We need an enclosed machine that jets adhesive onto circuit boards as they pass down a production line. Our customers are the line builders who set it between other makers' machines, so it has to fit in without special work. Boards come in from the left, up to 350 mm long and 380 mm wide, down to 100 x 100, and 0.8 to 5 mm thick. They carry parts up to 20 mm tall on top and 15 mm underneath. Board handling and signals follow IPC-SMEMA-9851: fixed rail at the front, 5 mm of free board edge, 14-pin sockets. Belt height must adjust from 900 to 965 mm.

It should place drops down to 3 nL, 200 a second, in fluids up to 80,000 mPa s, anywhere on the board outside those free edges. It must repeat within 0.05 mm and travel at 800 mm/s or more. It has to find each board from printed marks, wherever they are. Some customers will fit their own dispensing head, so allow 3 kg. Operators must see the work and reach in to clean, but nobody may touch anything that moves under power. Keep the cabinet within 1,050 mm along the line, 1,600 deep and 2,000 high, handles and signal lamp included. The screen and keyboard may stand outside that. Keep it under 700 kg, and make it easy to roll into place. Supply is 220 V single phase, 2.5 kW at most, plus shop air at 0.7 MPa.

We expect to sell 120 a year at a middle price, where buyers pay for accuracy but not for show. We're a machine builder with our own sheet-metal, welding and machining shop. There's no budget for press dies, moulds or castings.

---

**What the line and the board fix**

The neighbours fix the belt height, the front rail and the board's edges. I give the nozzle 400 x 430 mm over the board, and another 80 mm toward the operator for a cleaning and calibration station. Y therefore travels 510 mm, X 400 and Z 60.

The axis load case is the 3 kg head accelerating at 10 m/s². The moving masses, still to be weighed, are about 21 kg for the bridge, 7 for the carriage and 2 for the slide.

**Which parts move**

| Choice | Taken | Rejected, and why |
|---|---|---|
| Motion in plan | Board still, gantry moves | Moving table: a 380 mm board needs 760 mm of swept depth, and its rails leave the line's rails on every stroke |
| Drive | Ground ball screws | Toothed belts stretch under acceleration; linear motors don't suit a middle price |
| Y drive | One screw on the right beam | Two screws need a second servo and drive, and must be kept in step |
| Holding the board | Lifted against a fixed lip | Resting on the belts, its top would vary by 4.2 mm between 0.8 and 5 mm boards |
| Base | Welded frame under a machined deck | Seats on the frame itself would mean grinding and reaming the whole weldment; under a deck, only four pads are milled |

With one Y screw, the bridge tries to turn. With the carriage at the far left, the moment is 120 N x 0.571 m + 210 N x 0.371 m = 146 Nm. If the right rail takes it all, each of its two blocks, 180 mm apart, sees about 810 N. A size 20 block has a dynamic rating of over 17 kN, so that is under a twentieth of it.

**Stiffness from deck to nozzle**

The deck is steel, 866 x 1,208 x 20 mm, about 164 kg before its openings. It sits on four pads that are milled in one plane after the base is welded and stress relieved. Four posts carry two steel beams, 40 x 90 mm. Even with all 330 N on one beam at the middle of its 875 mm span, it sags 330 x 875³ / (48 x 210,000 x 2.43 x 10⁶) = 0.009 mm.

The aluminium bridge is 150 x 50 mm and lies flat, with the X screw in a channel between its rails. Its second moment is 1.1 x 10⁶ mm⁴. Carriage, slide and head, 12 kg in all, bend it 118 x 620³ / (48 x 69,000 x 1.1 x 10⁶) = 0.008 mm. Twist isn't in that sum: the nozzle is 200 mm ahead of the bridge's centre, so twist has to be measured.

**Screws and servos**

| Axis | Screw, dia. x lead | Servo | Force needed | Rated thrust | Speed at 3,000 rpm |
|---|---|---|---|---|---|
| Y | 20 x 20 | 750 W | 33 kg x 10 = 330 N | 679 N | 1,000 mm/s |
| X | 16 x 20 | 400 W | 12 kg x 10 = 120 N | 359 N | 1,000 mm/s |
| Z | 12 x 10 | 100 W, brake | 5 kg x 19.8 = 99 N | 181 N | 500 mm/s |

Thrust is torque x 2π / lead x 0.9. The margin also has to turn screw and rotor. Z needs the brake because its screw would run down without power.

A pair of angular contact bearings holds each screw at the motor end. On X and Y the far bearing slides in its block, so a warm screw can grow. Urethane buffers stand 5 mm beyond each end of travel.

**Carrying and clamping boards**

Two antistatic belts, 4 mm wide, carry the board. They reach no more than 4.2 mm in from its edge, inside the 5 mm allowed. One stepper drives both through a square shaft. A second stepper moves the rear rail on two Tr12 x 3 screws, for boards 80 to 430 mm wide.

A pin stops the board. Three air cylinders in each rail then lift a bar each, and with it the belt and the board, against a lip 6.5 mm above the belt. The 6.2 mm stroke suits every thickness. A board may cover just one end of a bar, so two shoulder screws, one above the other, keep each bar level. Magnetic pins on a lift table support the board between the rails.

Because the board's top always stops at one height, a fixed-focus camera and a laser height sensor can read it from the travelling height.

**Cabinet, hood and ports**

One hood with a smoked window hinges on the roof and opens 75°, held by gas springs. Its coded switch, a second one on the front door and both stop buttons act on a two-channel relay. The relay drops two contactors in series, which cut all five motors, and opens the air dump valve.

The board ports are 460 x 50 mm. Behind each, a tunnel 176 mm deep keeps a hand off the saddles and, on the right, the Y screw. Two steel plates, 540 x 70 x 2 mm, are to come in the box. Where a port has no neighbour, one of them goes over it, on four 3.5 mm self-drilling screws that bite into the side cover, 13 mm outside the tunnel.

**Making 120 a year without dies**

| Pieces | Material | Process and what it asks |
|---|---|---|
| Base and upper frame | S235 tube | Sawn, drilled, welded; shims take up the weld error |
| Deck | S235 plate | Milled both faces, ground on top, reamed |
| Beams | S235 flat bar | Rail seat and shoulder cut in one clamping |
| Bridge, saddles, carriage, slide, screw supports | Aluminium 6061-T6 | Milled, bored, anodised |
| Conveyor rails, stands | Aluminium 6061-T6 | Milled plate; each stand's bearing seats bored in one clamping |
| Belt beds, clamp bars | Acetal | Milled; slides against belt and screws |
| Skins, hood, doors, covers | DC01, 1.5 and 2 mm | Laser, folded or rolled; one 250 mm front radius throughout |
| Floor, shelf, electrical plate | Galvanised steel | Laser and folded |
| Window | Acrylic, 4 mm | Cut, bent hot; oversize holes let it grow |

Each conveyor stand has one round dowel hole and one slot, so error in the 260 mm between dowels can't bind it.

I buy the jet valve, guides, screws, motors, drives, computer, sensors, air parts and screen arms.

**Leads that travel with the head**

Leads rise through sealed entries in the deck to a chain along the right wall, then to a second chain behind the bridge. Dividers separate motor leads, signals and air. From the head box the leads arch over the slide, with slack for Z.

**Build and service order**

1. Fit feet, castors, floor, electrical plate and computer to the base.
2. Build the conveyor on the deck at the bench, then bolt the deck down.
3. Add beams and Y, the bridge and X, then Z, its tools and the X chain.
4. Fit the service station, upper frame and Y chain.
5. Hang pillars, roof, rear, hood, doors and covers; add the operator station.

Rear doors open onto the electrical plate. The belt shaft is split under a sliding sleeve, so an endless belt comes out without stripping the conveyor.

**Verdicts against the brief**

| Target | Verdict |
|---|---|
| Board sizes and thickness | Met: nozzle reach 400 x 430, clamping from 0.5 to 6 mm. Along the clamped edges the nozzle must jet from above the 2 mm lip, and at the leading corners, where the lip turns up, from about 4 mm |
| Parts 20 above, 15 below | Met for passage: at least 25 above and 19 below. Missed for jetting close beside tall parts, because the valve body starts 9 mm above the nozzle's tip. To jet close beside a 20 mm part, the nozzle must stand at least 20 mm out of the body; whether the valve still makes 3 nL drops through it has to be tested |
| Marks anywhere on the board | Missed: the camera sits 63 mm toward the stop, so its axis ends 13 mm short of a 350 mm board's trailing edge. Either it must come within 63 - 13 = 50 mm of the nozzle, or X must go 13 mm further to the left. The Z slide must then be narrower on that side, because its edge would stand 200 + 13 + 78 = 291 mm from the middle, and the left beam begins at 290 mm. Where the height sensor between them then goes, and what it still reaches, or how the X chain follows the longer travel, has to be worked out. The lips also hide marks in the outer 3 mm along each clamped edge |
| Drops, rate, fluid | Within the valve's rating (2 nL, 280 Hz, 100,000 mPa s) with the nozzle as drawn; all three are to be tested through the longer nozzle, with customers' fluids |
| 0.05 mm repeatability | To be tested, cold and warm |
| 800 mm/s | Met: 1,000 in X and Y |
| 3 kg head | Met for axis thrust; stiffness and guide moments to be tested |
| Belt height 900 to 965 | Met: 900 to 970 on the feet. At 900 the castors clear the floor by only 3 mm, so on a less even floor they must come off |
| SMEMA interface | Met: fixed front rail, 5 mm edge, two 14-pin sockets |
| 1,050 x 1,600 x 2,000 | Met with hood and doors shut: about 950 x 1,412 x 1,805. As it opens, the hood swings about 400 mm further forward than the shut handle. At 965 belt height the lamp reaches 1,870 and the open hood about 1,930 |
| 700 kg, rolls into place | To be weighed: a rough sum of the pieces gives about 650 kg; four braked castors |
| 2.5 kW | Met on ratings: motors 1,250 + computer 250 + low-voltage supplies 420 = 1,920 W, leaving 580 W for losses |
| Shop air at 0.7 MPa | Met: the filter regulator is rated for it |
| See the work, reach in to clean | Met: smoked window with a work light inside, and a hood that opens 75° |
| No access to moving parts | Missed, even with neighbours covering the ports: the hood has a switch but no lock to hold it while the axes run down. It needs a switch that also locks it until the axes stand still; which one fits beside the hood's rib, and what tells it safely that they stand still, has to be worked out. The front door's locks alone wouldn't stop the axes, so it has a coded switch on the same relay; whether they stop before a hand gets from that door up past the deck has to be measured. A port without a neighbour would let a hand in, so it gets a plate that only a tool removes. Access between neighbours is still to be tested |
| No dies, moulds or castings | Met for the pieces we make |
| Middle price, 120 a year | Not costed: the bought parts and our shop's hours for 120 machines have to be added up before release |

**Trade-offs I accept**

- A Y screw 10 K warmer shifts the nut, at the far end of its travel, by 11.5 x 10⁻⁶ x 538 x 10 = 0.06 mm. Reading the marks on every board has to correct this.
- All ten lanes of the Y chain are full, so a customer's head must reuse existing leads.
- With its arm out to the right, the screen stands about 560 mm past the right cover and behind the line of the cabinet's front. Beside a neighbour whose front is as far forward, both arms must be turned forward on their post.
- Below a belt height of 897 mm the castors must come off.

The model below doesn't yet have the hood's lock, the camera's full reach, the longer nozzle or the two port plates. All four hold up its release.

design.py (build123d, millimetres) builds the pieces and their assembly, and ends with product, the parts list, where each made piece names the folder of its shop programs. Part 1 of 6:

FILE: design.py
"""Enclosed inline jet dispenser: cabinet, XYZ ball-screw gantry, edge-belt conveyor, controls and operator station.

The machine's datum lies on the floor under the middle of the cabinet. Pieces that occur once are drawn about the datum of their
unit (cabinet, bridge, head, nozzle, screw axis); repeated pieces about an origin of their own.
"""

import functools
import itertools
import math
from types import SimpleNamespace

from build123d import *


# Cabinet
HALF_WIDTH, HOOD_HALF, FRONT, BELLY, SEAM, ROOF, NOSE_R = 435, 285, -650, 100, 739, 1500, 250
BACK = 650
SKIN, SHEET, GAP = 1.5, 2, 2  # skins, flat panels, and the gap round doors
BAND_LOW, PILLAR_DEEP = 616, 85
COVER_HALF, COVER_ZS, COVER_DEEP, COVER_R = 592, (160, 1440), 35, 190
WINDOW_HALF, WINDOW_LOW, WINDOW_THICK, WINDOW_SCREW_X, WINDOW_SCREW_ZS = 240, 830, 4, 224, (842, 1060)
WINDOW_END, HOOD_HINGE_Y, HOOD_OPENS = -300, -225, 75
HANDLE_Z, HANDLE_OUT, HANDLE_LONG, HANDLE_D, HANDLE_POST_X = 784, 40, 330, 20, 100
PANEL_X, PANEL_HALF, PANEL_Z, PANEL_LONG, PANEL_SHORT = 361, 55, 994, 244, 182
STOP_Z, BUTTON_PITCH, GAUGE_ZS, REGULATOR_ZS = 832, 60, (1048, 1158), (836, 946)
LOCK_X, LOCK_Z, PULL_Z, ISOLATOR_X, ISOLATOR_Z, RECESS, RECESS_DEEP = 253, 533, 530, -358, 399, 94, 30
BEACON_X, BEACON_Y, FOOT_X, FOOT_STUD, CASTOR_X = 335, -350, 370, 20, 250

# Operator station
POST_X, POST_Y, POST_D, POST_ZS, BRACKET_HIGH, LINK_RISE = 457, -655, 32, (522, 1270), 18, 140
MONITOR_W, MONITOR_H, TRAY_W, TRAY_D, TRAY_TURN = 470, 283, 595, 200, 5

# Frames and deck
TUBE, TUBE_WALL, LIGHT_TUBE, LIGHT_WALL, FRAME_PLATE = 80, 5, 40, 5, 12
FRAME_HALF = HALF_WIDTH - SHEET
LEG_X, LEG_YS = FRAME_HALF - TUBE / 2, (-340, BACK - SHEET - TUBE / 2)
DECK_TOP, DECK_THICK, DECK_FRONT = 735, 20, -560  # machined on both faces from a plate of 25
DECK_LOW = DECK_TOP - DECK_THICK
RAIL_ZS = (BELLY + TUBE / 2, 653)
UPRIGHT_X, UPRIGHT_YS, CROWN_Z = FRAME_HALF - LIGHT_TUBE / 2, (LEG_YS[0], BACK - SHEET - LIGHT_TUBE / 2), ROOF - SKIN - LIGHT_TUBE / 2
PLATE_Y, SHIM = 420, 2  # the electrical plate's face, and the packing between a folded pan and the welded frame

# Gantry: the nozzle as it stands, and how far each axis goes from there
NOZZLE_Y, NOZZLE_Z = -160, 940
X_RANGE, Y_RANGE, Z_RANGE, OVERTRAVEL = (-200, 200), (-205, 305), (-37, 23), 5  # Y spans the widest board and the service plate before it
BEAM_X, BEAM_HALF, BEAM_YS, BEAM_ZS, BEAM_POST_YS = 310, 20, (-415, 520), (940, 1030), (-390, 485)
Y_RAIL_MID, Y_BLOCK_SPAN, Y_SCREW_Z = 95, 90, 985
SADDLE_ZS, BRIDGE_ZS, CHANNEL_Z, CARRIAGE_ZS = (1060, 1080), (1080, 1130), 1095, (1158, 1176)
BRIDGE_BEHIND, BRIDGE_HALF, X_RAIL_Y, X_BLOCK_SPAN = 200, 75, 57.5, 33
SLIDE_YS, Z_BASE_YS, Z_FLOOR_Y, Z_BASE_ZS = (57, 67), (80, 115), 105, (935, 1208)  # behind the nozzle
Z_RAIL_X, Z_RAIL_MID, Z_BLOCK_ZS = 37, 1035, (65, 135)

# Conveyor
BELT_TOP, BELT_THICK, FIXED_RAIL_Y, BOARD_WIDE, WIDTH_LIMITS = 900, 1.5, -290, 250, (80, 430)
GUIDE_OUT, BOARD_EDGE, LEAD_IN = 5, 5, (20, 4)  # the guiding face stands out of the rail; free edge under the board and lead-in to IPC-SMEMA-9851
LIP_Z, LIP_HALF, CLAMP_STROKE = 906.5, 200, 6.2  # for boards from 0.5 to 6 thick and up to 400 long
CONVEYOR_HALF, CONVEYOR_RAIL, CONVEYOR_ZS, STAND_HALF, STAND_THICK, REAR_STAND_Y = 466, 10, (846, BELT_TOP), 280, 12, 190
IDLER_D, IDLER_X, DRIVE_D, DRIVE_X, DRIVE_Z, SQUARE = 24, 450, 32, 250, 815, 10
GUIDE_X, GUIDE_D, LEAD_X, LEAD_PITCH, WIDTH_Z = 250, 16, 165, 3, 775
FRONT_EDGE_Y = FIXED_RAIL_Y + GUIDE_OUT
CONVEYOR_MID_Y = FRONT_EDGE_Y + WIDTH_LIMITS[1] / 2
APRON_TOP, SERVICE_Y, LIFT_STROKE, LIFT_WELL = 897, -360, 25, (96, 50, 12)
STOP_PIN_D, STOP_Y, STOP_STROKE = 6, FRONT_EDGE_Y + 30, 30  # the lowered pin leaves 22 for parts under the board
STOP_X = X_RANGE[1] + STOP_PIN_D / 2  # the board's leading edge stops at the end of the X travel

# Ball screw axes: catalogue sizes of screw, nut, bearings, coupling and servo
Y_AXIS = SimpleNamespace(name="Y", d=20, lead=20, journal=15, tip=12, bearing="7002", end="6002", nut=(36, 55, 58, 44, 10, 47), nut_screw=6, lock=(25, 10), coupling=(40, 50),
                         flange=80, pilot=70, circle=90, shaft=(19, 35), long=125, screw=6, height=41, wide=84, mount=93, watts=750, torque=2.4, grams=2900, dowel=20, travel=Y_RANGE)
X_AXIS = SimpleNamespace(name="X", d=16, lead=20, journal=12, tip=10, bearing="7001", end="6000", nut=(28, 50, 48, 40, 10, 38), nut_screw=5, lock=(19, 10), coupling=(34, 40),
                         flange=60, pilot=50, circle=70, shaft=(14, 30), long=105, screw=5, height=31, wide=66, mount=80, watts=400, torque=1.27, grams=1400, dowel=12, travel=X_RANGE)
Z_AXIS = SimpleNamespace(name="Z", d=12, lead=10, journal=8, tip=6, bearing="708", end="686", nut=(24, 40, 40, 30, 8, 32), nut_screw=4, lock=(14, 8), coupling=(19, 27),
                         flange=40, pilot=30, circle=46, shaft=(8, 25), long=125, screw=4, height=21, wide=46, mount=63, watts=100, torque=0.32, grams=750, dowel=10, travel=Z_RANGE)
BUFFER_LONG, CAP_THICK, SERVO_RPM, SCREW_EFFICIENCY = 15, 8, 3000, 0.9
NIP = 0.6  # the fixed bearings stand so far out of their seat, and the cap clamps them; a matched pair may be 0.5 narrower than drawn

# Profile rail guides HGH20CA, HGH15CA and MGN12H: rail (wide, high), block (wide, top, long, underside), block holes (across, along), their thread (size, depth)
Y_GUIDE = SimpleNamespace(name="HGH20CA", rail=(20, 17.5), long=820, pitch=60, screw=5, sunk=8.5, block=(44, 30, 77.5, 4.6), holes=(32, 36), thread=(5, 6), kg_m=2.21, grams=300)
X_GUIDE = SimpleNamespace(name="HGH15CA", rail=(15, 15), long=580, pitch=60, screw=4, sunk=5.3, block=(34, 28, 61.4, 4.3), holes=(26, 26), thread=(4, 5), kg_m=1.45, grams=180)
Z_GUIDE = SimpleNamespace(name="MGN12H", rail=(12, 8), long=200, pitch=25, screw=3, sunk=4.5, block=(27, 13, 45.4, 3), holes=(20, 20), thread=(3, 3.5), kg_m=0.65, grams=54)

# Standard parts
PITCH = {2.5: 0.45, 3: 0.5, 4: 0.7, 5: 0.8, 6: 1, 8: 1.25, 10: 1.5, 12: 1.75, 20: 2.5}
CLEARANCE = {2.5: 2.9, 3: 3.4, 4: 4.5, 5: 5.5, 6: 6.6, 8: 9, 10: 11}
CAP, BUTTON = "Cap screw", "Button screw"
HEADS = {CAP: {2.5: 4.5, 3: 5.5, 4: 7, 5: 8.5, 6: 10, 8: 13, 10: 16}, BUTTON: {3: 5.7, 4: 7.6, 5: 9.5, 6: 10.5}}
NUTS = {3: (5.5, 2.4), 4: (7, 3.2), 5: (8, 4.7), 6: (10, 5.2), 8: (13, 6.8)}
NYLOC_HIGH = {4: 5, 5: 6.2}
CLINCH_NUTS = {3: (4.2, 6.3, 1.5), 4: (5.4, 7.9, 2), 5: (6.4, 8.7, 2), 6: (8.7, 11, 4)}
PRESS = 0.01  # a seat that grips an outer ring is so much smaller, M7, and a journal so much larger, k5
DOWEL_PLAY = 0.03  # a piece that goes onto a pair of pressed dowels has its two holes reamed so much larger
BEARINGS = {"7002": (15, 32, 9), "6002": (15, 32, 9), "7001": (12, 28, 8), "6000": (10, 26, 8), "708": (8, 22, 7), "608": (8, 22, 7), "686": (6, 13, 5), "625": (5, 16, 5), "6804": (20, 32, 7)}
SHAFT_CLIPS = {6: (5.7, 0.7, 1.3), 10: (9.6, 1, 1.8), 15: (14.3, 1, 2.2)}  # circlips to DIN 471: groove diameter, thickness and width

# Materials and finishes
S235, DC01, GALVANISED, ALUMINIUM, STAINLESS, TURNING_STEEL = "mild steel S235", "steel DC01", "galvanised steel DX51D", "aluminium 6061-T6", "stainless steel 304", "free-cutting steel 11SMnPb30"
WHITE, BLACK, RED, GREY = "#f4f4f6 paint", "#202124 paint", "#ae111c paint", "light grey paint"
ANODISED, BRIGHT, ZINC, BLACKENED, STEEL, PLASTIC = "black anodised", "aluminium", "zinc steel", "blackened steel", "stainless steel", "black plastic"


# ---------------------------------------------------------------- Features

LEFT, RIGHT, FORE, AFT, DOWN, UP = (Vector(v) for v in ((-1, 0, 0), (1, 0, 0), (0, -1, 0), (0, 1, 0), (0, 0, -1), (0, 0, 1)))
DATUM, CUT, HALF_TURN = Location(), Mode.SUBTRACT, Rot(0, 0, 180)
STANDING = (Align.CENTER, Align.CENTER, Align.MIN)
pieces, in_work = {}, []


def piece(entry, at, name):
    """Enters a piece in the list, with the places of its copies and the threads and fits that its features cut."""
    def enter(make):
        @functools.wraps(make)
        @functools.cache
        def built():
            in_work.append(built)
            part = make()
            in_work.pop()
            return part
        built.title = name or make.__name__.removeprefix("make_").replace("_", " ").capitalize()
        built.at, built.threads, built.fits = at if isinstance(at, list) else [at], [], []
        built.entry = entry if "bought" in entry else {"folder": make.__name__.removeprefix("make_"), **entry}
        return built
    return enter


def made(material, finish, at=DATUM, name=None, **words):
    return piece({"material": material, "finish": finish, **words}, at, name)


def bought(sold_as, finish, grams=None, at=DATUM, name=None, **words):
    return piece({"bought": sold_as, "finish": finish, **({"grams": round(grams)} if grams else {}), **words}, at, name)


def pm(half, mid=0):
    return mid - half, mid + half


def row(count, pitch, mid=0):
    return tuple(mid + (k - (count - 1) / 2) * pitch for k in range(count))


def grid(*sizes):
    return [Vector(p) for p in itertools.product(*(s if isinstance(s, tuple) else (s,) for s in sizes))]


def spots(*sizes, turn=DATUM):
    return [Pos(p) * turn for p in grid(*sizes)]


def polar(radius, angle):
    return radius * math.cos(math.radians(angle)), radius * math.sin(math.radians(angle))


def facing(point, way, x=None):
    return Location(Plane(point, z_dir=way, x_dir=x or (AFT if abs(Vector(way).X) > 0.9 else RIGHT)))


def facing_with(point, way, y):
    return facing(point, way, y.cross(way))


def point(place, x=0, y=0, z=0):
    return (place * Pos(x, y, z)).position


def heading(place, way):
    return point(place, *way) - place.position


def side(x):
    """Sketch plane across the machine: u is y, v is z, and it extrudes toward +x."""
    return Plane.YZ.offset(x)


def front(y):
    """Sketch plane facing the operator: u is x, v is z, and it extrudes toward -y."""
    return Plane.XZ.offset(-y)


def level(z):
    return Plane.XY.offset(z)


def block(xs, ys, zs, mode=Mode.ADD, at=(DATUM,)):
    with Locations(*at), Locations((sum(xs) / 2, sum(ys) / 2, sum(zs) / 2)):
        Box(*(abs(b - a) for a, b in (xs, ys, zs)), mode=mode)


def rods(points, way, d, long, mode=Mode.ADD):
    with Locations(*(facing(p, way) for p in (points if isinstance(points, list) else [points]))):
        Cylinder(d / 2, long, align=STANDING, mode=mode)


def hexagon(start, way, across, long, mode=Mode.ADD):
    with BuildSketch(Plane(facing(start, way))) as s:
        RegularPolygon(across / 2, 6, major_radius=False)
    extrude(s.sketch, long, mode=mode)


def outline(plane, corners):
    """A sketch through corners (u, v) or (u, v, radius)."""
    if sum(a[0] * b[1] - a[1] * b[0] for a, b in zip(corners, corners[1:] + corners[:1])) < 0:
        corners = corners[::-1]
    with BuildSketch(plane) as s:
        Polygon(*(c[:2] for c in corners), align=None)
        for c in corners:
            if len(c) > 2 and c[2]:
                fillet(s.vertices().sort_by_distance((*c[:2], 0))[0], c[2])
    return s.sketch


def both_ends(corners):
    """The corners of an outline's right half, and their mirror images."""
    return corners + [(-u, *rest) for u, *rest in corners[::-1]]


def prism(plane, corners, deep, mode=Mode.ADD):
    extrude(outline(plane, corners), deep, dir=plane.z_dir, mode=mode)


def pad(plane, us, vs, radius, deep, mode=Mode.ADD):
    prism(plane, [(us[i], vs[j], radius) for i, j in ((0, 0), (1, 0), (1, 1), (0, 1))], deep, mode)


def slots(plane, us, vs, long, wide, deep, turn=0, taper=0):
    with BuildSketch(plane) as s:
        with Locations(*grid(us, vs)):
            SlotOverall(long, wide, rotation=turn)
    extrude(s.sketch, deep, taper=taper, mode=CUT)


def turned(corners, at=DATUM, mode=Mode.ADD):
    """A revolve of (radius, height) corners about the z axis of that place."""
    revolve(outline(Plane(at * Rot(90, 0, 0)), corners), Axis(at.position, heading(at, UP)), mode=mode)


def ring(bore, outside, zs, edge=0, at=DATUM, mode=Mode.ADD):
    a, b, (low, high) = bore / 2, outside / 2, zs
    turned([(a, low), (b - edge, low), (b, low + edge), (b, high - edge), (b - edge, high), (a, high)] if edge else [(a, low), (b, low), (b, high), (a, high)], at, mode)


def sector(start, end, radius, zs, mode=Mode.ADD, at=DATUM):
    """A lug, or the room that it turns in, between two angles about z."""
    with BuildSketch(Plane(at * Pos(0, 0, zs[0]))) as s:
        with BuildLine():
            CenterArc((0, 0), radius, start, end - start)
            Polyline(polar(radius, end), (0, 0), polar(radius, start))
        make_face()
    extrude(s.sketch, zs[1] - zs[0], dir=UP, mode=mode)


def folded(plane, path, thick, wide):
    """Bent sheet. The path is one face, with the metal on its left; a corner's third number is its inside radius, else one thickness."""
    points = [Vector(*c[:2]) for c in path]
    ways = [(b - a).normalized() for a, b in zip(points, points[1:])]
    near, far = [], []
    for corner, p, before, after in zip(path, points, ways[:1] + ways, ways + ways[-1:]):
        inside, turn = corner[2] if len(corner) > 2 else thick, before.cross(after).Z
        q = p + UP.cross(before + after) * (thick / (1 + before.dot(after)))
        radii = (0, 0) if abs(turn) < 1e-6 else (inside + thick, inside) if turn > 0 else (inside, inside + thick)
        near.append((p.X, p.Y, radii[0]))
        far.append((q.X, q.Y, radii[1]))
    prism(plane, near + far[::-1], wide)


def pan(at, xs, ys, thick, left=0, right=0, fore=0, aft=0):
    """A sheet on z = 0 of that place, with flanges of the given heights folded up and open corners."""
    relief = 2.5 * thick
    for (a, b), (first, last), (c, d), (low, high), plane in ((xs, (left, right), ys, (fore, aft), front), (ys, (fore, aft), xs, (left, right), side)):
        c, d = c + relief * bool(low), d - relief * bool(high)
        path = [(a, first)] * bool(first) + [(a, 0), (b, 0)] + [(b, last)] * bool(last)
        folded(Plane(at * plane(d if plane is front else c).location), path, thick, d - c)


def box_tube(size, wall, long):
    """EN 10219 square tube along z, about its middle."""
    pad(level(-long / 2), pm(size / 2), pm(size / 2), 2 * wall, long)
    pad(level(-long / 2), pm(size / 2 - wall), pm(size / 2 - wall), wall, long, CUT)


def thread(start, way, d, long, pitch=None, male=False):
    start = Vector(start)
    in_work[-1].threads.append({"male": male, "d": d, "pitch": pitch or PITCH[d], "from": rounded(start), "to": rounded(start + Vector(way) * long)})


def tap(points, way, d, deep, through=False, pitch=None):
    """Tapped holes; a blind one is drilled three pitches deeper than its thread."""
    rods(points, way, d, deep, CUT)
    if not through:
        rods(points, way, d - PITCH[d], deep + 3 * PITCH[d], CUT)
    for p in points if isinstance(points, list) else [points]:
        thread(p, way, d, deep, pitch)


def seat(points, way, d, deep, lead=0.5):
    """Reamed or bored seats with a lead-in."""
    for p in points if isinstance(points, list) else [points]:
        turned([(0, 0), (d / 2 + lead, 0), (d / 2, lead), (d / 2, deep), (0, deep)], facing(p, way), CUT)
        in_work[-1].fits.append((Vector(p), Vector(way), d))


def rounded(vector, digits=3):
    return [round(v, digits) + 0.0 for v in vector]


class Bolts:
    """A pattern of screws or dowels, stated once for the pieces that it joins.

    Its points lie on the outer face; the heads are sunk below it, and the thread (or nut, or second piece) begins at grip."""

    def __init__(self, head, d, long, points, way, grip, sunk=0, frames=DATUM):
        self.head, self.d, self.long, self.grip, self.sunk = head, d, long, grip, sunk
        self.at = [f * facing(p, -way) for f in (frames if isinstance(frames, list) else [frames]) for p in points]

    def on(self, body, start, end):
        """The places that meet any copy of the piece in work, in its own coordinates."""
        box, found = body.part.bounding_box(), {}
        for home, place in itertools.product(in_work[-1].at, self.at):
            own = home.inverse() * place
            ends = point(own, z=-start - 0.1), point(own, z=0.1 - end)
            if all(min(a, b) < high and max(a, b) > low for a, b, low, high in zip(*ends, box.min, box.max)):
                found[tuple(round(v, 1) for p in ends for v in p)] = own
        return list(found.values())

    def by_way(self, body, start, end):
        groups = {}
        for own in self.on(body, start, end):
            groups.setdefault(tuple(rounded(heading(own, DOWN), 9)), []).append(point(own, z=-start))
        return [(points, Vector(way)) for way, points in groups.items()]


def clearance(body, *patterns):
    for b in patterns:
        for points, way in b.by_way(body, 0, b.grip):
            rods(points, way, CLEARANCE[b.d], b.grip, CUT)
            if b.sunk:
                rods(points, way, math.ceil(HEADS[b.head][b.d] + 0.5), b.sunk, CUT)


def tapped(body, *patterns, through=None):
    for b in patterns:
        deep = through or math.ceil(b.long + b.sunk - b.grip + 1.5 * PITCH[b.d])
        for points, way in b.by_way(body, b.grip, b.grip + deep):
            tap(points, way, b.d, deep, bool(through))


def clinch_holes(body, *patterns):
    for b in patterns:
        for points, way in b.by_way(body, b.grip - SHEET, b.grip):
            rods(points, way, CLINCH_NUTS[b.d][0], SHEET, CUT)


def dowelled(body, *patterns, through=None, play=0):
    """Reamed holes for dowels, whose points lie in the joint face."""
    for b in patterns:
        for end in (1, -1):
            for own in b.on(body, *sorted((0, end * b.long / 2))):
                seat(own.position, heading(own, DOWN) * end, b.d + play, through or b.long / 2 + 3)


# ---------------------------------------------------------------- Standard parts

@functools.cache
def screw(head, d, long):
    @bought(f"{'ISO4762' if head == CAP else 'ISO7380'} M{d}x{long}", BLACKENED if head == CAP else STEEL, name=f"{head} M{d}x{long}")
    def make_screw():
        r, tip, high = HEADS[head][d] / 2, min(0.12 * d, 0.6), d if head == CAP else 0.55 * d
        crown = [(r, 0.9 * d), (0.9 * r, d)] if head == CAP else [(r, 0.15 * high), (0.9 * r, 0.42 * high), (0.7 * r, 0.75 * high), (0.43 * r, high)]
        with BuildPart() as p:
            turned([(0, -long), (d / 2 - tip, -long), (d / 2, tip - long), (d / 2, 0), (r, 0), *crown, (0, high)])
            hexagon((0, 0, high), DOWN, (0.8 if head == CAP else 0.6) * d, 0.55 * high, CUT)
        return p.part
    return make_screw


@functools.cache
def set_screw(d, long):
    @bought(f"ISO4026 M{d}x{long}", BLACKENED, name=f"Set screw M{d}x{long}")
    def make_set_screw():
        with BuildPart() as p:
            turned([(0, -long), (0.4 * d, -long), (d / 2, 0.1 * d - long), (d / 2, 0), (0, 0)])
            hexagon((0, 0, 0), DOWN, d / 2, min(0.4 * long, 0.6 * d), CUT)
        return p.part
    return make_set_screw


def hex_nut(d, across, high):
    with BuildPart() as p:
        hexagon((0, 0, 0), UP, across, high)
        edge = 0.05 * across
        turned([(d / 2, 0), (across / 2, 0), (0.58 * across, edge), (0.58 * across, high - edge), (across / 2, high), (d / 2, high)], mode=Mode.INTERSECT)
    return p.part


@functools.cache
def nut(d):
    return bought(f"ISO4032 M{d}", ZINC, name=f"Nut M{d}")(lambda: hex_nut(d, *NUTS[d]))


@functools.cache
def nyloc_nut(d):
    @bought(f"ISO10511 M{d}", ZINC, name=f"Nylon-insert nut M{d}")
    def make_nyloc_nut():
        across, high = NUTS[d]
        with BuildPart() as p:
            add(hex_nut(d, across, high))
            turned([(d / 2, high), (0.47 * across, high), (0.4 * across, NYLOC_HIGH[d]), (d / 2, NYLOC_HIGH[d])])
        return p.part
    return make_nyloc_nut


@functools.cache
def panel_nut(d, pitch, across, high=4):
    @bought(f"panel nut M{d}x{pitch}", ZINC, name=f"Panel nut M{d}", material="brass C360")
    def make_panel_nut():
        thread((0, 0, 0), UP, d, high, pitch)
        return hex_nut(d, across, high)
    return make_panel_nut


@functools.cache
def clinch_nut(d):
    @bought(f"CLINCH M{d}", ZINC, name=f"Clinch nut M{d}")
    def make_clinch_nut():
        shank, outside, high = CLINCH_NUTS[d]
        with BuildPart() as p:
            turned([(d / 2, -0.9), (shank / 2, -0.9), (shank / 2, 0), (outside / 2, 0), (outside / 2, high), (d / 2, high)])
        return p.part
    return make_clinch_nut


@functools.cache
def dowel(d, long):
    @bought(f"ISO2338 {d}x{long}", STEEL, name=f"Dowel {d}x{long}")
    def make_dowel():
        with BuildPart() as p:
            ring(0, d, (0, long), 0.1 * d)
        return p.part
    return make_dowel


def inner_ring_d(code):
    bore, outside, _ = BEARINGS[code]
    return round(bore + 0.32 * (outside - bore), 1)


@functools.cache
def bearing(code):
    """Outer and inner ring; the 7 series are angular contact bearings."""
    bore, outside, wide = BEARINGS[code]
    sold_as, r = f"angular contact ball bearing {code}C P5" if code[0] == "7" else f"BEARING {code}", inner_ring_d(code) / 2

    @bought(sold_as, STEEL, name=f"Bearing {code} outer ring", material="bearing steel 100Cr6")
    def make_outer_ring():
        land = outside / 2 - 0.16 * (outside - bore)
        with BuildPart() as p:
            turned([(r + 0.05, 0.3), (land, 0.3), (land, 0), (outside / 2, 0), (outside / 2, wide), (land, wide), (land, wide - 0.3), (r + 0.05, wide - 0.3)])
        return p.part

    @bought(sold_as, STEEL, name=f"Bearing {code} inner ring", material="bearing steel 100Cr6")
    def make_inner_ring():
        with BuildPart() as p:
            ring(bore, 2 * r, (0, wide))
        return p.part
    return make_outer_ring, make_inner_ring


# ---------------------------------------------------------------- Frames and deck

ALONG_X, ALONG_Y = Rot(0, 90, 0), Rot(-90, 0, 0)
LEG_TOP, LEG_MID_Y, INNER_HALF = DECK_LOW - FRAME_PLATE, sum(LEG_YS) / 2, LEG_X - TUBE / 2
CORNERS = [Pos(s * LEG_X, y) * Rot(0, 0, 90 - 90 * s) for s in (1, -1) for y in LEG_YS]
SIDES = [DATUM, HALF_TURN]
UPRIGHT_FEET = spots(pm(UPRIGHT_X), UPRIGHT_YS, DECK_TOP, turn=HALF_TURN)
UPRIGHT_FOOT, HINGE_RAIL_Y = 8, HOOD_HINGE_Y + GAP + LIGHT_TUBE / 2
FLOOR_Z, SHELF_Z, SHELF_YS, Y_TRAY_Z = BELLY + 6, BELLY + TUBE, (-280, 200), 1200
HOOD_HINGES = [Pos(x, HOOD_HINGE_Y, ROOF) for x in pm(190)]
HINGE_HOLE_X, HINGE_HOLE_Y, HINGE_LEAF, HINGE_AXIS = 15, 18, 5, 6
DOOR_WASHER, DOOR_PIN_X, DOOR_PIN_Z, EARTH_LEAF, REAR_EARTH_X = 3, 200, BELLY + 25, 1, 195
CHIN_Y = LEG_YS[0] - TUBE / 2 - DOOR_WASHER


def both_sides(head, d, long, x, places, way, grip):
    """A screw pattern at (y, z) places on the right side and on the left."""
    b = Bolts(head, d, long, [(x, *p) for p in places], way, grip)
    b.at += Bolts(head, d, long, [(-x, *p) for p in places], -way, grip).at
    return b


DECK_BOLTS = Bolts(CAP, 10, 35, grid(-18, pm(18), DECK_TOP), DOWN, DECK_THICK, frames=CORNERS)
CASTOR_BOLTS = Bolts(CAP, 8, 12, grid(pm(52), pm(31), BELLY - FRAME_PLATE - 4), UP, 4, frames=spots(pm(CASTOR_X), LEG_YS, 0))
UPRIGHT_BOLTS = Bolts(CAP, 8, 20, grid(0, (42, 68), UPRIGHT_FOOT), DOWN, UPRIGHT_FOOT, frames=UPRIGHT_FEET)
LOWER_CHEEK_SCREWS = both_sides(BUTTON, 5, 10, HALF_WIDTH, [(y, z) for y in LEG_YS for z in (260, 560)], LEFT, SHEET)
UPPER_CHEEK_SCREWS = both_sides(BUTTON, 5, 10, HALF_WIDTH, [(y, z) for y in UPRIGHT_YS for z in (820, 1100, 1380)], LEFT, SHEET)
FLOOR_SCREWS = both_sides(BUTTON, 5, 12, INNER_HALF - SHIM - SKIN, [(y, RAIL_ZS[0] - 10) for y in row(3, 360, LEG_MID_Y)], RIGHT, SKIN + SHIM)
PLATE_SCREWS = both_sides(BUTTON, 5, 12, INNER_HALF - SHIM - SHEET, [(PLATE_Y - 22, z) for z in (RAIL_ZS[0] + 22, RAIL_ZS[1])], RIGHT, SHEET + SHIM)
SHELF_SCREWS = Bolts(BUTTON, 5, 10, grid(pm(LEG_X - 20), (SHELF_YS[0] + 40, SHELF_YS[1] - 40), SHELF_Z + SHEET), DOWN, SHEET)
REAR_SCREWS = Bolts(BUTTON, 5, 10, grid(row(3, 320), BACK, (*RAIL_ZS, CROWN_Z)), FORE, SHEET)
ROOF_SCREWS = Bolts(BUTTON, 5, 10, grid(row(3, 260), (HINGE_RAIL_Y, UPRIGHT_YS[1]), ROOF), DOWN, SKIN)
DOOR_PINS = Bolts(CAP, 5, 10, grid(pm(DOOR_PIN_X), CHIN_Y, DOOR_PIN_Z), AFT, DOOR_WASHER)
ROOF_HINGE_SCREWS = Bolts(BUTTON, 5, 12, grid(pm(HINGE_HOLE_X), HINGE_HOLE_Y, HINGE_LEAF), DOWN, HINGE_LEAF + SKIN, frames=HOOD_HINGES)
LIGHT_SCREWS = Bolts(CAP, 4, 10, grid(pm(210), HINGE_RAIL_Y, CROWN_Z - LIGHT_TUBE / 2 - 4), UP, 4)
Y_TRAY_SCREWS = Bolts(BUTTON, 5, 10, grid(UPRIGHT_X - LIGHT_TUBE / 2 - SHEET, UPRIGHT_YS, (Y_TRAY_Z + 18, Y_TRAY_Z + 42)), RIGHT, SHEET)

# Earth points, each with a serrated washer and a ring lug: both frames; the rear panel and both rear doors; the four pillars; the Y tray
SILL_Z, PILLAR_EARTH_Y = 204, -450
FRAME_EARTHS = Bolts(BUTTON, 5, 10, grid(pm(REAR_EARTH_X), LEG_YS[1], BELLY + TUBE + 2 * EARTH_LEAF), DOWN, 2 * EARTH_LEAF)
CROWN_EARTH = Bolts(BUTTON, 5, 10, grid(UPRIGHT_X - LIGHT_TUBE / 2 - 2 * EARTH_LEAF, UPRIGHT_YS[1], Y_TRAY_Z - 50), RIGHT, 2 * EARTH_LEAF)
SHEET_EARTHS = Bolts(BUTTON, 5, 10, grid(-120, BACK, SILL_Z) + grid(pm(280), BACK, 400), FORE, SHEET + 2 * EARTH_LEAF)
PILLAR_EARTHS = both_sides(BUTTON, 5, 10, HALF_WIDTH, [(PILLAR_EARTH_Y, z) for z in (ISOLATOR_Z, 900)], LEFT, SHEET + 2 * EARTH_LEAF)
TRAY_EARTH = Bolts(BUTTON, 5, 10, grid(UPRIGHT_X - LIGHT_TUBE / 2, UPRIGHT_YS[1] - 45, Y_TRAY_Z + 36), LEFT, SHEET + 2 * EARTH_LEAF)


@made(S235, GREY, [c * Pos(0, 0, (BELLY + LEG_TOP) / 2) for c in CORNERS])
def make_leg():
    with BuildPart() as p:
        box_tube(TUBE, TUBE_WALL, LEG_TOP - BELLY)
        tapped(p, LOWER_CHEEK_SCREWS, through=TUBE_WALL)
    return p.part


@made(S235, GREY, [Pos(0, LEG_MID_Y, z) * turn * Pos(LEG_X, 0) * ALONG_Y for z in RAIL_ZS[:1] for turn in SIDES])
def make_low_side_rail():
    with BuildPart() as p:
        box_tube(TUBE, TUBE_WALL, LEG_YS[1] - LEG_YS[0] - TUBE)
        tapped(p, FLOOR_SCREWS, PLATE_SCREWS, SHELF_SCREWS, through=TUBE_WALL)
    return p.part


@made(S235, GREY, [Pos(0, LEG_MID_Y, z) * turn * Pos(LEG_X, 0) * ALONG_Y for z in RAIL_ZS[1:] for turn in SIDES])
def make_high_side_rail():
    with BuildPart() as p:
        box_tube(TUBE, TUBE_WALL, LEG_YS[1] - LEG_YS[0] - TUBE)
        tapped(p, PLATE_SCREWS, through=TUBE_WALL)
    return p.part


@made(S235, GREY, [Pos(0, y, z) * turn * ALONG_X for y, turn in zip(LEG_YS, SIDES) for z in RAIL_ZS])
def make_cross_rail():
    with BuildPart() as p:
        box_tube(TUBE, TUBE_WALL, 2 * INNER_HALF)
        tapped(p, REAR_SCREWS, DOOR_PINS, FRAME_EARTHS, through=TUBE_WALL)
    return p.part


@made(S235, GREY, [c * Pos(0, 0, LEG_TOP) for c in CORNERS])
def make_deck_pad():  # the four are milled in one plane once the base is welded and stress relieved
    with BuildPart() as p:
        pad(level(0), pm(TUBE / 2 - 2), pm(TUBE / 2 - 2), 6, FRAME_PLATE)
        tapped(p, DECK_BOLTS, through=FRAME_PLATE)
    return p.part


@made(S235, WHITE, [c * Pos(FOOT_X - LEG_X, 0, BELLY - FRAME_PLATE) for c in CORNERS])
def make_foot_plate():
    with BuildPart() as p:
        pad(level(0), (-186, 24), pm(TUBE / 2 + 2), 4, FRAME_PLATE)
        tap((0, 0, 0), UP, FOOT_STUD, FRAME_PLATE, through=True)
        tapped(p, CASTOR_BOLTS, through=FRAME_PLATE)
    return p.part


UPRIGHT_ZS = (DECK_TOP + UPRIGHT_FOOT, ROOF - SKIN)


@made(S235, GREY, [Pos(0, y, sum(UPRIGHT_ZS) / 2) * turn * Pos(UPRIGHT_X, 0) for turn in SIDES for y in UPRIGHT_YS])
def make_upright():
    with BuildPart() as p:
        box_tube(LIGHT_TUBE, LIGHT_WALL, UPRIGHT_ZS[1] - UPRIGHT_ZS[0])
        tapped(p, UPPER_CHEEK_SCREWS, Y_TRAY_SCREWS, CROWN_EARTH, through=LIGHT_WALL)
    return p.part


@made(S235, GREY, UPRIGHT_FEET)
def make_upright_foot():
    with BuildPart() as p:
        pad(level(0), pm(LIGHT_TUBE / 2), (-LIGHT_TUBE / 2, 84), 5, UPRIGHT_FOOT)
        clearance(p, UPRIGHT_BOLTS)
    return p.part


@made(S235, GREY, spots(pm(UPRIGHT_X), sum(UPRIGHT_YS) / 2, CROWN_Z, turn=ALONG_Y))
def make_crown_side_rail():
    with BuildPart() as p:
        box_tube(LIGHT_TUBE, LIGHT_WALL, UPRIGHT_YS[1] - UPRIGHT_YS[0] - LIGHT_TUBE)
        rods((0, LIGHT_TUBE / 2, 0), FORE, 5, LIGHT_WALL, CUT)  # vent
    return p.part


@made(S235, GREY, spots(0, (HINGE_RAIL_Y, UPRIGHT_YS[1]), CROWN_Z, turn=ALONG_X))
def make_crown_cross_rail():
    with BuildPart() as p:
        box_tube(LIGHT_TUBE, LIGHT_WALL, 2 * UPRIGHT_X - LIGHT_TUBE)
        tapped(p, ROOF_SCREWS, REAR_SCREWS, ROOF_HINGE_SCREWS, LIGHT_SCREWS, through=LIGHT_WALL)
    return p.part


LOOM_Y, FRONT_ENTRY_Y, ENTRY_HOLE, ENTRY_FRAME = 542, -262, (155, 44), (190, 60, 20)
ENTRIES = [Pos(x, y, DECK_TOP) for x, y in ((-265, LOOM_Y), (265, LOOM_Y), (0, FRONT_ENTRY_Y))]
ENTRY_SCREWS = Bolts(CAP, 5, 30, grid(pm(87), 0, ENTRY_FRAME[2]), DOWN, ENTRY_FRAME[2], frames=ENTRIES)
deck_leads = []  # place and diameter of each lead and tube that rises through the deck


@made(S235, "dark grey paint")
def make_deck():
    with BuildPart() as p:
        pad(level(DECK_LOW), pm(FRAME_HALF), (DECK_FRONT, BACK - SHEET), 10, DECK_THICK)
        for at in ENTRIES:
            pad(level(DECK_LOW), pm(ENTRY_HOLE[0] / 2, at.position.X), pm(ENTRY_HOLE[1] / 2, at.position.Y), 8, DECK_THICK, CUT)
        pad(level(DECK_TOP), pm(LIFT_WELL[0] / 2), pm(LIFT_WELL[1] / 2, CONVEYOR_MID_Y), 10, -LIFT_WELL[2], CUT)
        clearance(p, DECK_BOLTS, BEAM_POST_BOLTS, STAND_BOLTS, LIFT_BOLTS, SCALE_BOLTS)
        tapped(p, UPRIGHT_BOLTS, through=DECK_THICK)
        tapped(p, APRON_FOOT_SCREWS, ENTRY_SCREWS)
        dowelled(p, BEAM_POST_DOWELS, STAND_DOWELS, through=DECK_THICK)
    return p.part


ENTRY = "split cable entry frame 190 x 60, IP54, with rubber inserts that grip each lead"


def cable_entry(at):
    """Shuts an opening of the deck against drips and dropped parts; each lead has an insert of its own size."""
    long, wide, high = ENTRY_FRAME
    with BuildPart() as p:
        pad(level(0), pm(long / 2), pm(wide / 2), 6, high)
        pad(level(high), pm(ENTRY_HOLE[0] / 2), pm(ENTRY_HOLE[1] / 2), 2, -2, CUT)
        for lead, d in deck_leads:
            own = lead - at.position
            if abs(own.X) < long / 2 and abs(own.Y) < wide / 2:
                rods(own, UP, d, high, CUT)
        clearance(p, ENTRY_SCREWS)
    return p.part


@bought(ENTRY, PLASTIC, 180, ENTRIES[0], material="PA6")
def make_left_cable_entry():
    return cable_entry(ENTRIES[0])


@bought(ENTRY, PLASTIC, 180, ENTRIES[1], material="PA6")
def make_right_cable_entry():
    return cable_entry(ENTRIES[1])


@bought(ENTRY, PLASTIC, 180, ENTRIES[2], material="PA6")
def make_front_cable_entry():
    return cable_entry(ENTRIES[2])


@bought("slotted shim 20 x 20 for M5, in sets to 2 thick", STEEL, material=STAINLESS)
def make_frame_shim():  # as many leaves as the welded frame leaves room for
    with BuildPart() as p:
        pad(level(0), pm(10), pm(10), 2, SHIM)
        slots(level(0), 0, -10, 20 + CLEARANCE[5], CLEARANCE[5], SHIM, turn=90)
    return p.part


# The studs raise the belts by up to 70, past the 940 to 965 of IPC-SMEMA-9851; with the castors unscrewed they also lower them by 20
FEET, FOOT_HIGH, FOOT_NUT = spots(pm(FOOT_X), LEG_YS, 0), 170, (30, 10)


@bought("levelling foot M20 x 150, 120 disc", "chrome", 1100, FEET, material="steel C45")
def make_levelling_foot():
    r, upper_nut = FOOT_STUD / 2, hex_nut(FOOT_STUD - 1, 34, 20)
    with BuildPart() as p:
        turned([(0, 0), (60, 0), (60, 10, 3), (22, 20), (r, 21), (r, FOOT_HIGH - 1), (r - 1, FOOT_HIGH), (0, FOOT_HIGH)])
        hexagon((0, 0, 21), UP, 24, 13)
        with Locations((0, 0, 36)):
            add(upper_nut)
        thread((0, 0, 57), UP, FOOT_STUD, FOOT_HIGH - 57, male=True)
    return p.part


@bought("ISO4035 M20", ZINC, at=[at * Pos(0, 0, BELLY - FRAME_PLATE - FOOT_NUT[1]) for at in FEET])
def make_foot_lock_nut():
    return hex_nut(FOOT_STUD, *FOOT_NUT)


CASTOR = "swivel castor 60 with brake, 300 kg"
CASTORS = spots(pm(CASTOR_X), LEG_YS, BELLY - FRAME_PLATE)
CASTOR_FORKS = [c * Rot(0, 0, a) for c, a in zip(CASTORS, (-25, 90, 50, 90))]
CASTOR_TRAIL, CASTOR_DROP = 26, 55


@bought(CASTOR, "black paint", 200, CASTORS, material=S235)
def make_castor_plate():
    with BuildPart() as p:
        pad(level(-4), pm(61), pm(40), 8, 4)
        rods((0, 0, -4), DOWN, 56, 9)
        clearance(p, CASTOR_BOLTS)
    return p.part


@bought(CASTOR, "black paint", 250, CASTOR_FORKS, material=S235)
def make_castor_fork():
    with BuildPart() as p:
        rods((0, 0, -13), DOWN, 56, 5)
        for y in (23, -20):
            prism(front(y), [(-18, -15), (24, -15), (CASTOR_TRAIL + 14, -CASTOR_DROP, 10), (CASTOR_TRAIL, -CASTOR_DROP - 16, 8), (-16, -36, 12)], 3)
        rods((CASTOR_TRAIL, -23, -CASTOR_DROP), FORE, 58, 3)  # brake disc, with an arc of dimples for its catch
        rods([Vector(CASTOR_TRAIL + x, -26, z - CASTOR_DROP) for x, z in (polar(24, a) for a in range(45, 200, 30))], AFT, 4, 1.5, CUT)
        rods((CASTOR_TRAIL, -26, -CASTOR_DROP), AFT, 8, 52)
        hexagon((CASTOR_TRAIL, -26, -CASTOR_DROP), FORE, 13, 5)
        hexagon((CASTOR_TRAIL, 23, -CASTOR_DROP), AFT, 13, 5)
        block((-14, -8), (-26, 23), (-52, -32))  # brake shoe
        prism(front(20), [(-10, -15), (-30, -21), (-48, -31), (-58, -31), (-58, -34), (-47, -34), (-29, -24), (-10, -18)], 40)  # brake pedal
    return p.part


@bought(CASTOR, PLASTIC, 150, [c * Pos(CASTOR_TRAIL, 0, -CASTOR_DROP) * ALONG_Y for c in CASTOR_FORKS], material="PA6")
def make_castor_wheel():
    with BuildPart() as p:
        turned([(4.1, -19.5), (10, -19.5), (12, -16), (22, -16), (24, -19), (30, -19, 4), (30, 19, 4), (24, 19), (22, 16), (12, 16), (10, 19.5), (4.1, 19.5)])
    return p.part


# ---------------------------------------------------------------- Pillars, band, roof and covers

NOSE_Y, NOSE_ZS, INSIDE_R = FRONT + NOSE_R, (BELLY + NOSE_R, ROOF - NOSE_R), NOSE_R - SKIN
FRONT_IN, PILLAR_WIDE = FRONT + SKIN, HALF_WIDTH - HOOD_HALF
UPPER_LOW, LOWER_TOP = SEAM + 0.5, SEAM - 0.5
COVER_X = HALF_WIDTH + COVER_DEEP
COVER_SCREW_AT = [(-520, 400), (-520, 1200), (535, 400), (535, 1200), (105, 200), (105, 1400)]
COVER_SCREWS = both_sides(BUTTON, 5, 40, COVER_X, COVER_SCREW_AT, LEFT, COVER_DEEP + SHEET)
BAND_SCREWS = both_sides(BUTTON, 5, 8, HOOD_HALF - SKIN, [(FRONT + 42, z) for z in (BAND_LOW + 28, SEAM - 28)], RIGHT, SKIN + SHEET)
POST_BOLTS = Bolts(CAP, 6, 30, grid(POST_X + 20, (POST_Y + 29, POST_Y + 48), (POST_ZS[0] + BRACKET_HIGH / 2, POST_ZS[1] - BRACKET_HIGH / 2)), LEFT, POST_X + 20 - FRAME_HALF, sunk=20)
HOOD_SWITCH_Y, HOOD_SWITCH_Z = FRONT + 46, 820
HOOD_SWITCH_SCREWS = Bolts(CAP, 4, 20, grid(13 - HOOD_HALF, HOOD_SWITCH_Y, pm(30, HOOD_SWITCH_Z)), LEFT, 13 + SHEET)
DOOR_SWITCH_Y, DOOR_SWITCH_Z = FRONT + 44, 366  # under the way of the front door's hook
DOOR_SWITCH_SCREWS = Bolts(CAP, 4, 20, grid(13 - HOOD_HALF, DOOR_SWITCH_Y, pm(30, DOOR_SWITCH_Z)), LEFT, 13 + SHEET)
PANEL_STUDS = [(s * (PANEL_X + x), PANEL_Z + z) for s in (-1, 1) for x, z in ((42, 205), (42, -205), (-42, 110), (-42, -110))]
BUTTON_ZS = tuple(STOP_Z + k * BUTTON_PITCH for k in range(1, 6))
CAM_BEHIND, CAM_THICK = 27.5, 3
LEAD_HOLE_Y, LEAD_HOLE_ZS = FRONT + 35, (585, 1120)  # for the keyboard's and the monitor's leads
DOOR_HOOK, DOOR_SLOPE = Vector(0, FRONT + 70, 440), 25  # the front door hangs on these screw heads, and comes off them forward and up
HOOK_SCREWS = both_sides(CAP, 8, 12, HOOD_HALF, [(DOOR_HOOK.Y, DOOR_HOOK.Z)], RIGHT, SHEET)
SPRING_FOOT, SPRING_HEAD = Vector(0, -580, 1330), Vector(0, -355, 1465)  # gas spring pins


def left_controls(y, deep):
    for z in GAUGE_ZS:
        half = 15.25 if y == FRONT else 16  # the switch's clips catch behind the skin
        pad(front(y), pm(half, -PANEL_X), pm(half, z), 0.5, -deep, CUT)
    rods(grid(-PANEL_X, y, REGULATOR_ZS), AFT, 28.5, deep, CUT)


def right_controls(y, deep):
    rods(grid(PANEL_X, y, (STOP_Z, *BUTTON_ZS)), AFT, 22.3, deep, CUT)  # IEC 60947-5-1, 22 mm


def upper_skin(x, controls):
    with BuildPart() as p:
        folded(side(x), [(BACK, ROOF), (FRONT, ROOF, INSIDE_R), (FRONT, UPPER_LOW)], SKIN, PILLAR_WIDE)
        controls(FRONT, SKIN)
        rods([(u, FRONT, v) for u, v in PANEL_STUDS], AFT, CLEARANCE[4] + 1, SKIN, CUT)
        rods((BEACON_X, BEACON_Y, ROOF), DOWN, 22.3, SKIN, CUT)
    return p.part


@made(DC01, WHITE)
def make_left_upper_skin():
    return upper_skin(-HALF_WIDTH, left_controls)


@made(DC01, WHITE)
def make_right_upper_skin():
    return upper_skin(HOOD_HALF, right_controls)


def lower_skin(x):
    with BuildPart() as p:
        folded(side(x), [(FRONT, LOWER_TOP), (FRONT, BELLY, INSIDE_R), (CHIN_Y, BELLY)], SKIN, PILLAR_WIDE)
        pad(front(FRONT), pm(RECESS / 2, ISOLATOR_X), pm(RECESS / 2, ISOLATOR_Z), 2, -SKIN, CUT)
    return p.part


@made(DC01, WHITE)
def make_left_lower_skin():
    return lower_skin(-HALF_WIDTH)


@made(DC01, WHITE)
def make_right_lower_skin():
    return lower_skin(HOOD_HALF)


def cheek(x, corners, opening_ys, opening_zs):
    with BuildPart() as p:
        prism(side(x), corners, SHEET)
        pad(side(x), opening_ys, opening_zs, 30, SHEET, CUT)  # service opening
        clearance(p, UPPER_CHEEK_SCREWS, LOWER_CHEEK_SCREWS, PILLAR_EARTHS)
        clinch_holes(p, COVER_SCREWS, POST_BOLTS)
        rods(grid(FRAME_HALF, LEAD_HOLE_Y, LEAD_HOLE_ZS), RIGHT, 20.3, SHEET, CUT)
    return p.part


UPPER_CHEEK = [(FRONT_IN, UPPER_LOW), (BACK - SHEET, UPPER_LOW), (BACK - SHEET, ROOF - SKIN), (FRONT_IN, ROOF - SKIN, INSIDE_R)], (UPRIGHT_YS[0] + LIGHT_TUBE / 2, 500), (790, 1360)
LOWER_CHEEK = [(FRONT_IN, BELLY + SKIN, INSIDE_R), (BACK - SHEET, BELLY + SKIN), (BACK - SHEET, LOWER_TOP), (FRONT_IN, LOWER_TOP)], (-280, 500), (230, 590)


@made(DC01, WHITE)
def make_left_upper_cheek():
    return cheek(-HALF_WIDTH, *UPPER_CHEEK)


@made(DC01, WHITE)
def make_right_upper_cheek():
    return cheek(FRAME_HALF, *UPPER_CHEEK)


@made(DC01, WHITE)
def make_left_lower_cheek():
    return cheek(-HALF_WIDTH, *LOWER_CHEEK)


@made(DC01, WHITE)
def make_right_lower_cheek():
    return cheek(FRAME_HALF, *LOWER_CHEEK)


RIBS = spots((-HOOD_HALF - SHEET, HOOD_HALF), 0, 0)


@made(DC01, WHITE, RIBS)
def make_upper_pillar_rib():
    end, back, under = LEG_YS[0] - 25, FRONT + PILLAR_DEEP, ROOF - PILLAR_DEEP
    with BuildPart() as p:
        prism(side(0), [(FRONT_IN, UPPER_LOW), (back, UPPER_LOW), (back, under, NOSE_R - PILLAR_DEEP), (end, under), (end, ROOF - SKIN), (FRONT_IN, ROOF - SKIN, INSIDE_R)], SHEET)
        rods(SPRING_FOOT, RIGHT, 8.2, SHEET, CUT)
        clearance(p, HOOD_SWITCH_SCREWS)
    return p.part

@made(DC01, WHITE, RIBS)
def make_lower_pillar_rib():
    back, over = FRONT + PILLAR_DEEP, BELLY + PILLAR_DEEP
    with BuildPart() as p:
        prism(side(0), [(FRONT_IN, LOWER_TOP), (FRONT_IN, BELLY + SKIN, INSIDE_R), (CHIN_Y, BELLY + SKIN), (CHIN_Y, over), (back, over, NOSE_R - PILLAR_DEEP), (back, LOWER_TOP)], SHEET)
        pad(side(0), (FRONT + CAM_BEHIND - 0.5, FRONT + CAM_BEHIND + 7), pm(45, LOCK_Z), 1, SHEET, CUT)  # the lock's cam turns into this slot
        clinch_holes(p, BAND_SCREWS)
        clearance(p, HOOK_SCREWS, DOOR_SWITCH_SCREWS)
    return p.part


ISOLATOR_AT = facing((ISOLATOR_X, FRONT + RECESS_DEEP, ISOLATOR_Z), FORE)
ISOLATOR_SCREWS = Bolts(BUTTON, 4, 16, grid(pm(24), pm(24), 4), DOWN, 4 + SKIN, frames=ISOLATOR_AT)


@made(DC01, WHITE, ISOLATOR_AT * Pos(0, 0, -SKIN))
def make_isolator_recess():
    with BuildPart() as p:
        pan(DATUM, pm(RECESS / 2 + SKIN), pm(RECESS / 2 + SKIN), SKIN, *[RECESS_DEEP] * 4)
        rods((0, 0, 0), UP, 12, SKIN, CUT)
        clearance(p, ISOLATOR_SCREWS)
    return p.part


def red_panel(s, controls):
    inner, outer = s * (PANEL_X - PANEL_HALF), s * (PANEL_X + PANEL_HALF)
    with BuildPart() as p:
        prism(front(FRONT), [(inner, PANEL_Z - PANEL_SHORT, 10), (outer, PANEL_Z - PANEL_LONG, 14), (outer, PANEL_Z + PANEL_LONG, 14), (inner, PANEL_Z + PANEL_SHORT, 10)], SHEET)
        controls(FRONT - SHEET, SHEET)
    return p.part


@made(DC01, RED)
def make_left_panel():
    return red_panel(-1, left_controls)


@made(DC01, RED)
def make_right_panel():
    return red_panel(1, right_controls)


@bought("weld stud ISO 13918 PT M4x10", ZINC, 1, [facing((u, FRONT, v), AFT) for u, v in PANEL_STUDS], material="mild steel S235")
def make_weld_stud():
    with BuildPart() as p:
        turned([(0, 0), (2.5, 0), (2.5, 0.8), (2, 0.8), (2, 9.5), (1.5, 10), (0, 10)])
        thread((0, 0, 1), UP, 4, 9, male=True)
    return p.part


@made(DC01, RED)
def make_band():
    with BuildPart() as p:
        pan(facing((0, FRONT, 0), AFT), pm(HOOD_HALF), (-LOWER_TOP + 0.5, -BAND_LOW), SKIN, 60, 60, 60, 25)
        clearance(p, BAND_SCREWS)
    return p.part


@made(DC01, BLACK)
def make_roof():
    half, first, last = HOOD_HALF - 1, HINGE_RAIL_Y + 25, UPRIGHT_YS[1] - 25
    with BuildPart() as p:
        pad(level(ROOF - SKIN), pm(half), (HOOD_HINGE_Y + GAP, BACK), 2, SKIN)
        block(pm(5), (first - GAP, last + GAP), (ROOF - SKIN, ROOF), CUT, spots(pm(half), 0, 0))  # bend reliefs
        folded(front(last), [(half, ROOF - 20), (half, ROOF), (-half, ROOF), (-half, ROOF - 20)], SKIN, last - first)
        slots(level(ROOF - SKIN), row(9, 16), 420, 110, 6, SKIN, turn=90)  # fume outlet
        clearance(p, ROOF_SCREWS, ROOF_HINGE_SCREWS)
    return p.part


PORT_YS, PORT_ZS = pm(WIDTH_LIMITS[1] / 2 + 15, CONVEYOR_MID_Y), (BELT_TOP - 20, BELT_TOP + 30)
TUNNEL_HALF, TUNNEL_DEEP, TUNNEL_LOW = 245, 176, 850
COVERS = spots((-COVER_X, COVER_X - SKIN), 0, 0)
COVER_MID, SPACER_D, SPACER_BORE, SMALL_TUBE = sum(COVER_ZS) / 2, 35, 8, 25


@made(DC01, BLACK, COVERS)
def make_side_cover():
    with BuildPart() as p:
        pad(side(0), pm(COVER_HALF), COVER_ZS, COVER_R, SKIN)
        pad(side(0), PORT_YS, PORT_ZS, 12, SKIN, CUT)
        slots(side(0), row(12, 18, 110), (350, 460), 90, 6, SKIN, turn=90)  # air inlet
        clearance(p, COVER_SCREWS)
    return p.part


@made(DC01, BLACK, [Pos(0, CONVEYOR_MID_Y) * turn * Pos(COVER_X - SKIN, 0) for turn in SIDES[::-1]])
def make_port_tunnel():  # roofs the board's way as far as the beam's inner face, and keeps a hand in the port from the Y screw and saddles
    with BuildPart() as p:
        folded(side(-TUNNEL_DEEP), [(-TUNNEL_HALF, TUNNEL_LOW), (-TUNNEL_HALF, PORT_ZS[1]), (TUNNEL_HALF, PORT_ZS[1]), (TUNNEL_HALF, TUNNEL_LOW)], SKIN, TUNNEL_DEEP)
    return p.part


@made(DC01, BLACK, [Pos(x, 0, COVER_MID) * Rot(a, 0, 0) for x in (SKIN - COVER_X, HALF_WIDTH) for a in (0, 180)])
def make_cover_rim():
    high = COVER_ZS[1] - COVER_MID
    with BuildPart() as p:
        folded(side(0), [(COVER_HALF, 0), (COVER_HALF, high, COVER_R - SKIN), (-COVER_HALF, high, COVER_R - SKIN), (-COVER_HALF, 0)], SKIN, COVER_DEEP - SKIN)
    return p.part


@made(S235, BLACK, [facing((x, *at), RIGHT) for x in (SKIN - COVER_X, HALF_WIDTH) for at in COVER_SCREW_AT])
def make_cover_spacer():
    with BuildPart() as p:
        ring(SPACER_BORE, SPACER_D, (0, COVER_DEEP - SKIN))
    return p.part


@made(S235, BLACK, spots(pm(COVER_X - SKIN - SMALL_TUBE / 2), 0, pm(190, COVER_MID), turn=ALONG_Y))
def make_cover_stiffener():
    with BuildPart() as p:
        box_tube(SMALL_TUBE, 2, 1100)
    return p.part


# ---------------------------------------------------------------- Hood

DOOR_HALF, HOOD_LOW, HOOD_END, HOOD_DEEP = HOOD_HALF - GAP, SEAM + 2, HOOD_HINGE_Y - GAP, 28
WINDOW_GRIP = WINDOW_THICK + SKIN
WINDOW_SCREWS = Bolts(BUTTON, 4, 12, grid(row(3, WINDOW_SCREW_X), FRONT - WINDOW_THICK, WINDOW_SCREW_ZS[0]) + grid(pm(WINDOW_SCREW_X), FRONT - WINDOW_THICK, WINDOW_SCREW_ZS[1]), AFT, WINDOW_GRIP)
WINDOW_SCREWS.at += Bolts(BUTTON, 4, 12, grid(pm(WINDOW_SCREW_X), -NOSE_R - WINDOW_THICK, 0), AFT, WINDOW_GRIP, frames=Pos(0, NOSE_Y, NOSE_ZS[1]) * Rot(-6, 0, 0)).at
WINDOW_SCREWS.at += Bolts(BUTTON, 4, 12, grid(row(3, WINDOW_SCREW_X), WINDOW_END - 12, ROOF + WINDOW_THICK), DOWN, WINDOW_GRIP).at
HANDLE_POSTS = [facing((x, FRONT, HANDLE_Z), FORE) for x in pm(HANDLE_POST_X)]
HANDLE_SCREWS = Bolts(BUTTON, 5, 16, grid(0, pm(19), 6), DOWN, 6 + SKIN, frames=HANDLE_POSTS)
HANDLE_BAR_SCREWS = Bolts(CAP, 5, 35, grid(0, 0, 0), UP, HANDLE_OUT - HANDLE_D / 2, 6, HANDLE_POSTS)
HOOD_HINGE_SCREWS = Bolts(BUTTON, 5, 14, grid(pm(HINGE_HOLE_X), -HINGE_HOLE_Y, HINGE_LEAF), DOWN, HINGE_LEAF + SKIN, frames=HOOD_HINGES)
HOOD_MAGNET_Y, HEADER_THICK = FRONT + 18, 8
HOOD_MAGNET_STUDS = Bolts(None, 4, 20, grid(-DOOR_HALF, HOOD_MAGNET_Y, pm(30, HOOD_SWITCH_Z)), RIGHT, SHEET + 13)
DOOR_MAGNET_Y = FRONT + 16
DOOR_MAGNET_STUDS = Bolts(None, 4, 20, grid(-DOOR_HALF, DOOR_MAGNET_Y, pm(30, DOOR_SWITCH_Z)), RIGHT, SHEET + 13)


@made(DC01, BLACK)
def make_hood_skin():
    with BuildPart() as p:
        folded(side(-DOOR_HALF), [(HOOD_END, ROOF), (FRONT, ROOF, INSIDE_R), (FRONT, HOOD_LOW), (FRONT + HOOD_DEEP, HOOD_LOW)], SKIN, 2 * DOOR_HALF)
        block(pm(WINDOW_HALF - 30), (FRONT - 1, WINDOW_END - 26), (WINDOW_LOW + 26, ROOF + 1), CUT)
        for points, way in WINDOW_SCREWS.by_way(p, 0, WINDOW_GRIP):
            rods(points, way, CLEARANCE[4], WINDOW_GRIP + 1, CUT)
        clearance(p, HANDLE_SCREWS, HOOD_HINGE_SCREWS)
    return p.part


@made(DC01, BLACK, spots((-DOOR_HALF, DOOR_HALF - SHEET), 0, 0))
def make_hood_rib():
    low, back, under = HOOD_LOW + 2 * SKIN + 1, FRONT + HOOD_DEEP, ROOF - 52
    with BuildPart() as p:
        prism(side(0), [(FRONT_IN, low), (back, low), (back, under, NOSE_R - HOOD_DEEP), (HOOD_END - 20, under, 10), (HOOD_END - 2, ROOF - SKIN), (FRONT_IN, ROOF - SKIN, INSIDE_R)], SHEET)
        rods(SPRING_HEAD, RIGHT, 8.2, SHEET, CUT)
        rods(grid(0, HOOD_MAGNET_Y, pm(30, HOOD_SWITCH_Z)), RIGHT, HOOD_MAGNET_STUDS.d, SHEET, CUT)
    return p.part


@made(S235, BLACK, Pos(0, HOOD_HINGE_Y - HINGE_HOLE_Y, ROOF - SKIN - HEADER_THICK))
def make_hood_header():  # carries the hinges
    with BuildPart() as p:
        block(pm(DOOR_HALF - SHEET), pm(12.5), (0, HEADER_THICK))
        tapped(p, HOOD_HINGE_SCREWS, through=HEADER_THICK)
    return p.part


@bought("STUD M4x20", ZINC, at=[at * Rot(180, 0, 0) for at in HOOD_MAGNET_STUDS.at + DOOR_MAGNET_STUDS.at])
def make_press_stud():
    d, long = HOOD_MAGNET_STUDS.d, HOOD_MAGNET_STUDS.long
    with BuildPart() as p:
        turned([(0, 0), (d / 2, 0), (d / 2, long - 0.5), (d / 2 - 0.5, long), (0, long)])
    return p.part


@made("acrylic", "#0b0b0c plastic")
def make_window():  # smoked
    face, top = FRONT - WINDOW_THICK, ROOF + WINDOW_THICK
    with BuildPart() as p:
        folded(side(-WINDOW_HALF), [(WINDOW_END, top), (face, top, NOSE_R), (face, WINDOW_LOW)], WINDOW_THICK, 2 * WINDOW_HALF)
        for points, way in WINDOW_SCREWS.by_way(p, 0, WINDOW_GRIP):
            rods(points, way, 5.5, WINDOW_GRIP, CUT)  # oversize, so that the pane can grow
    return p.part
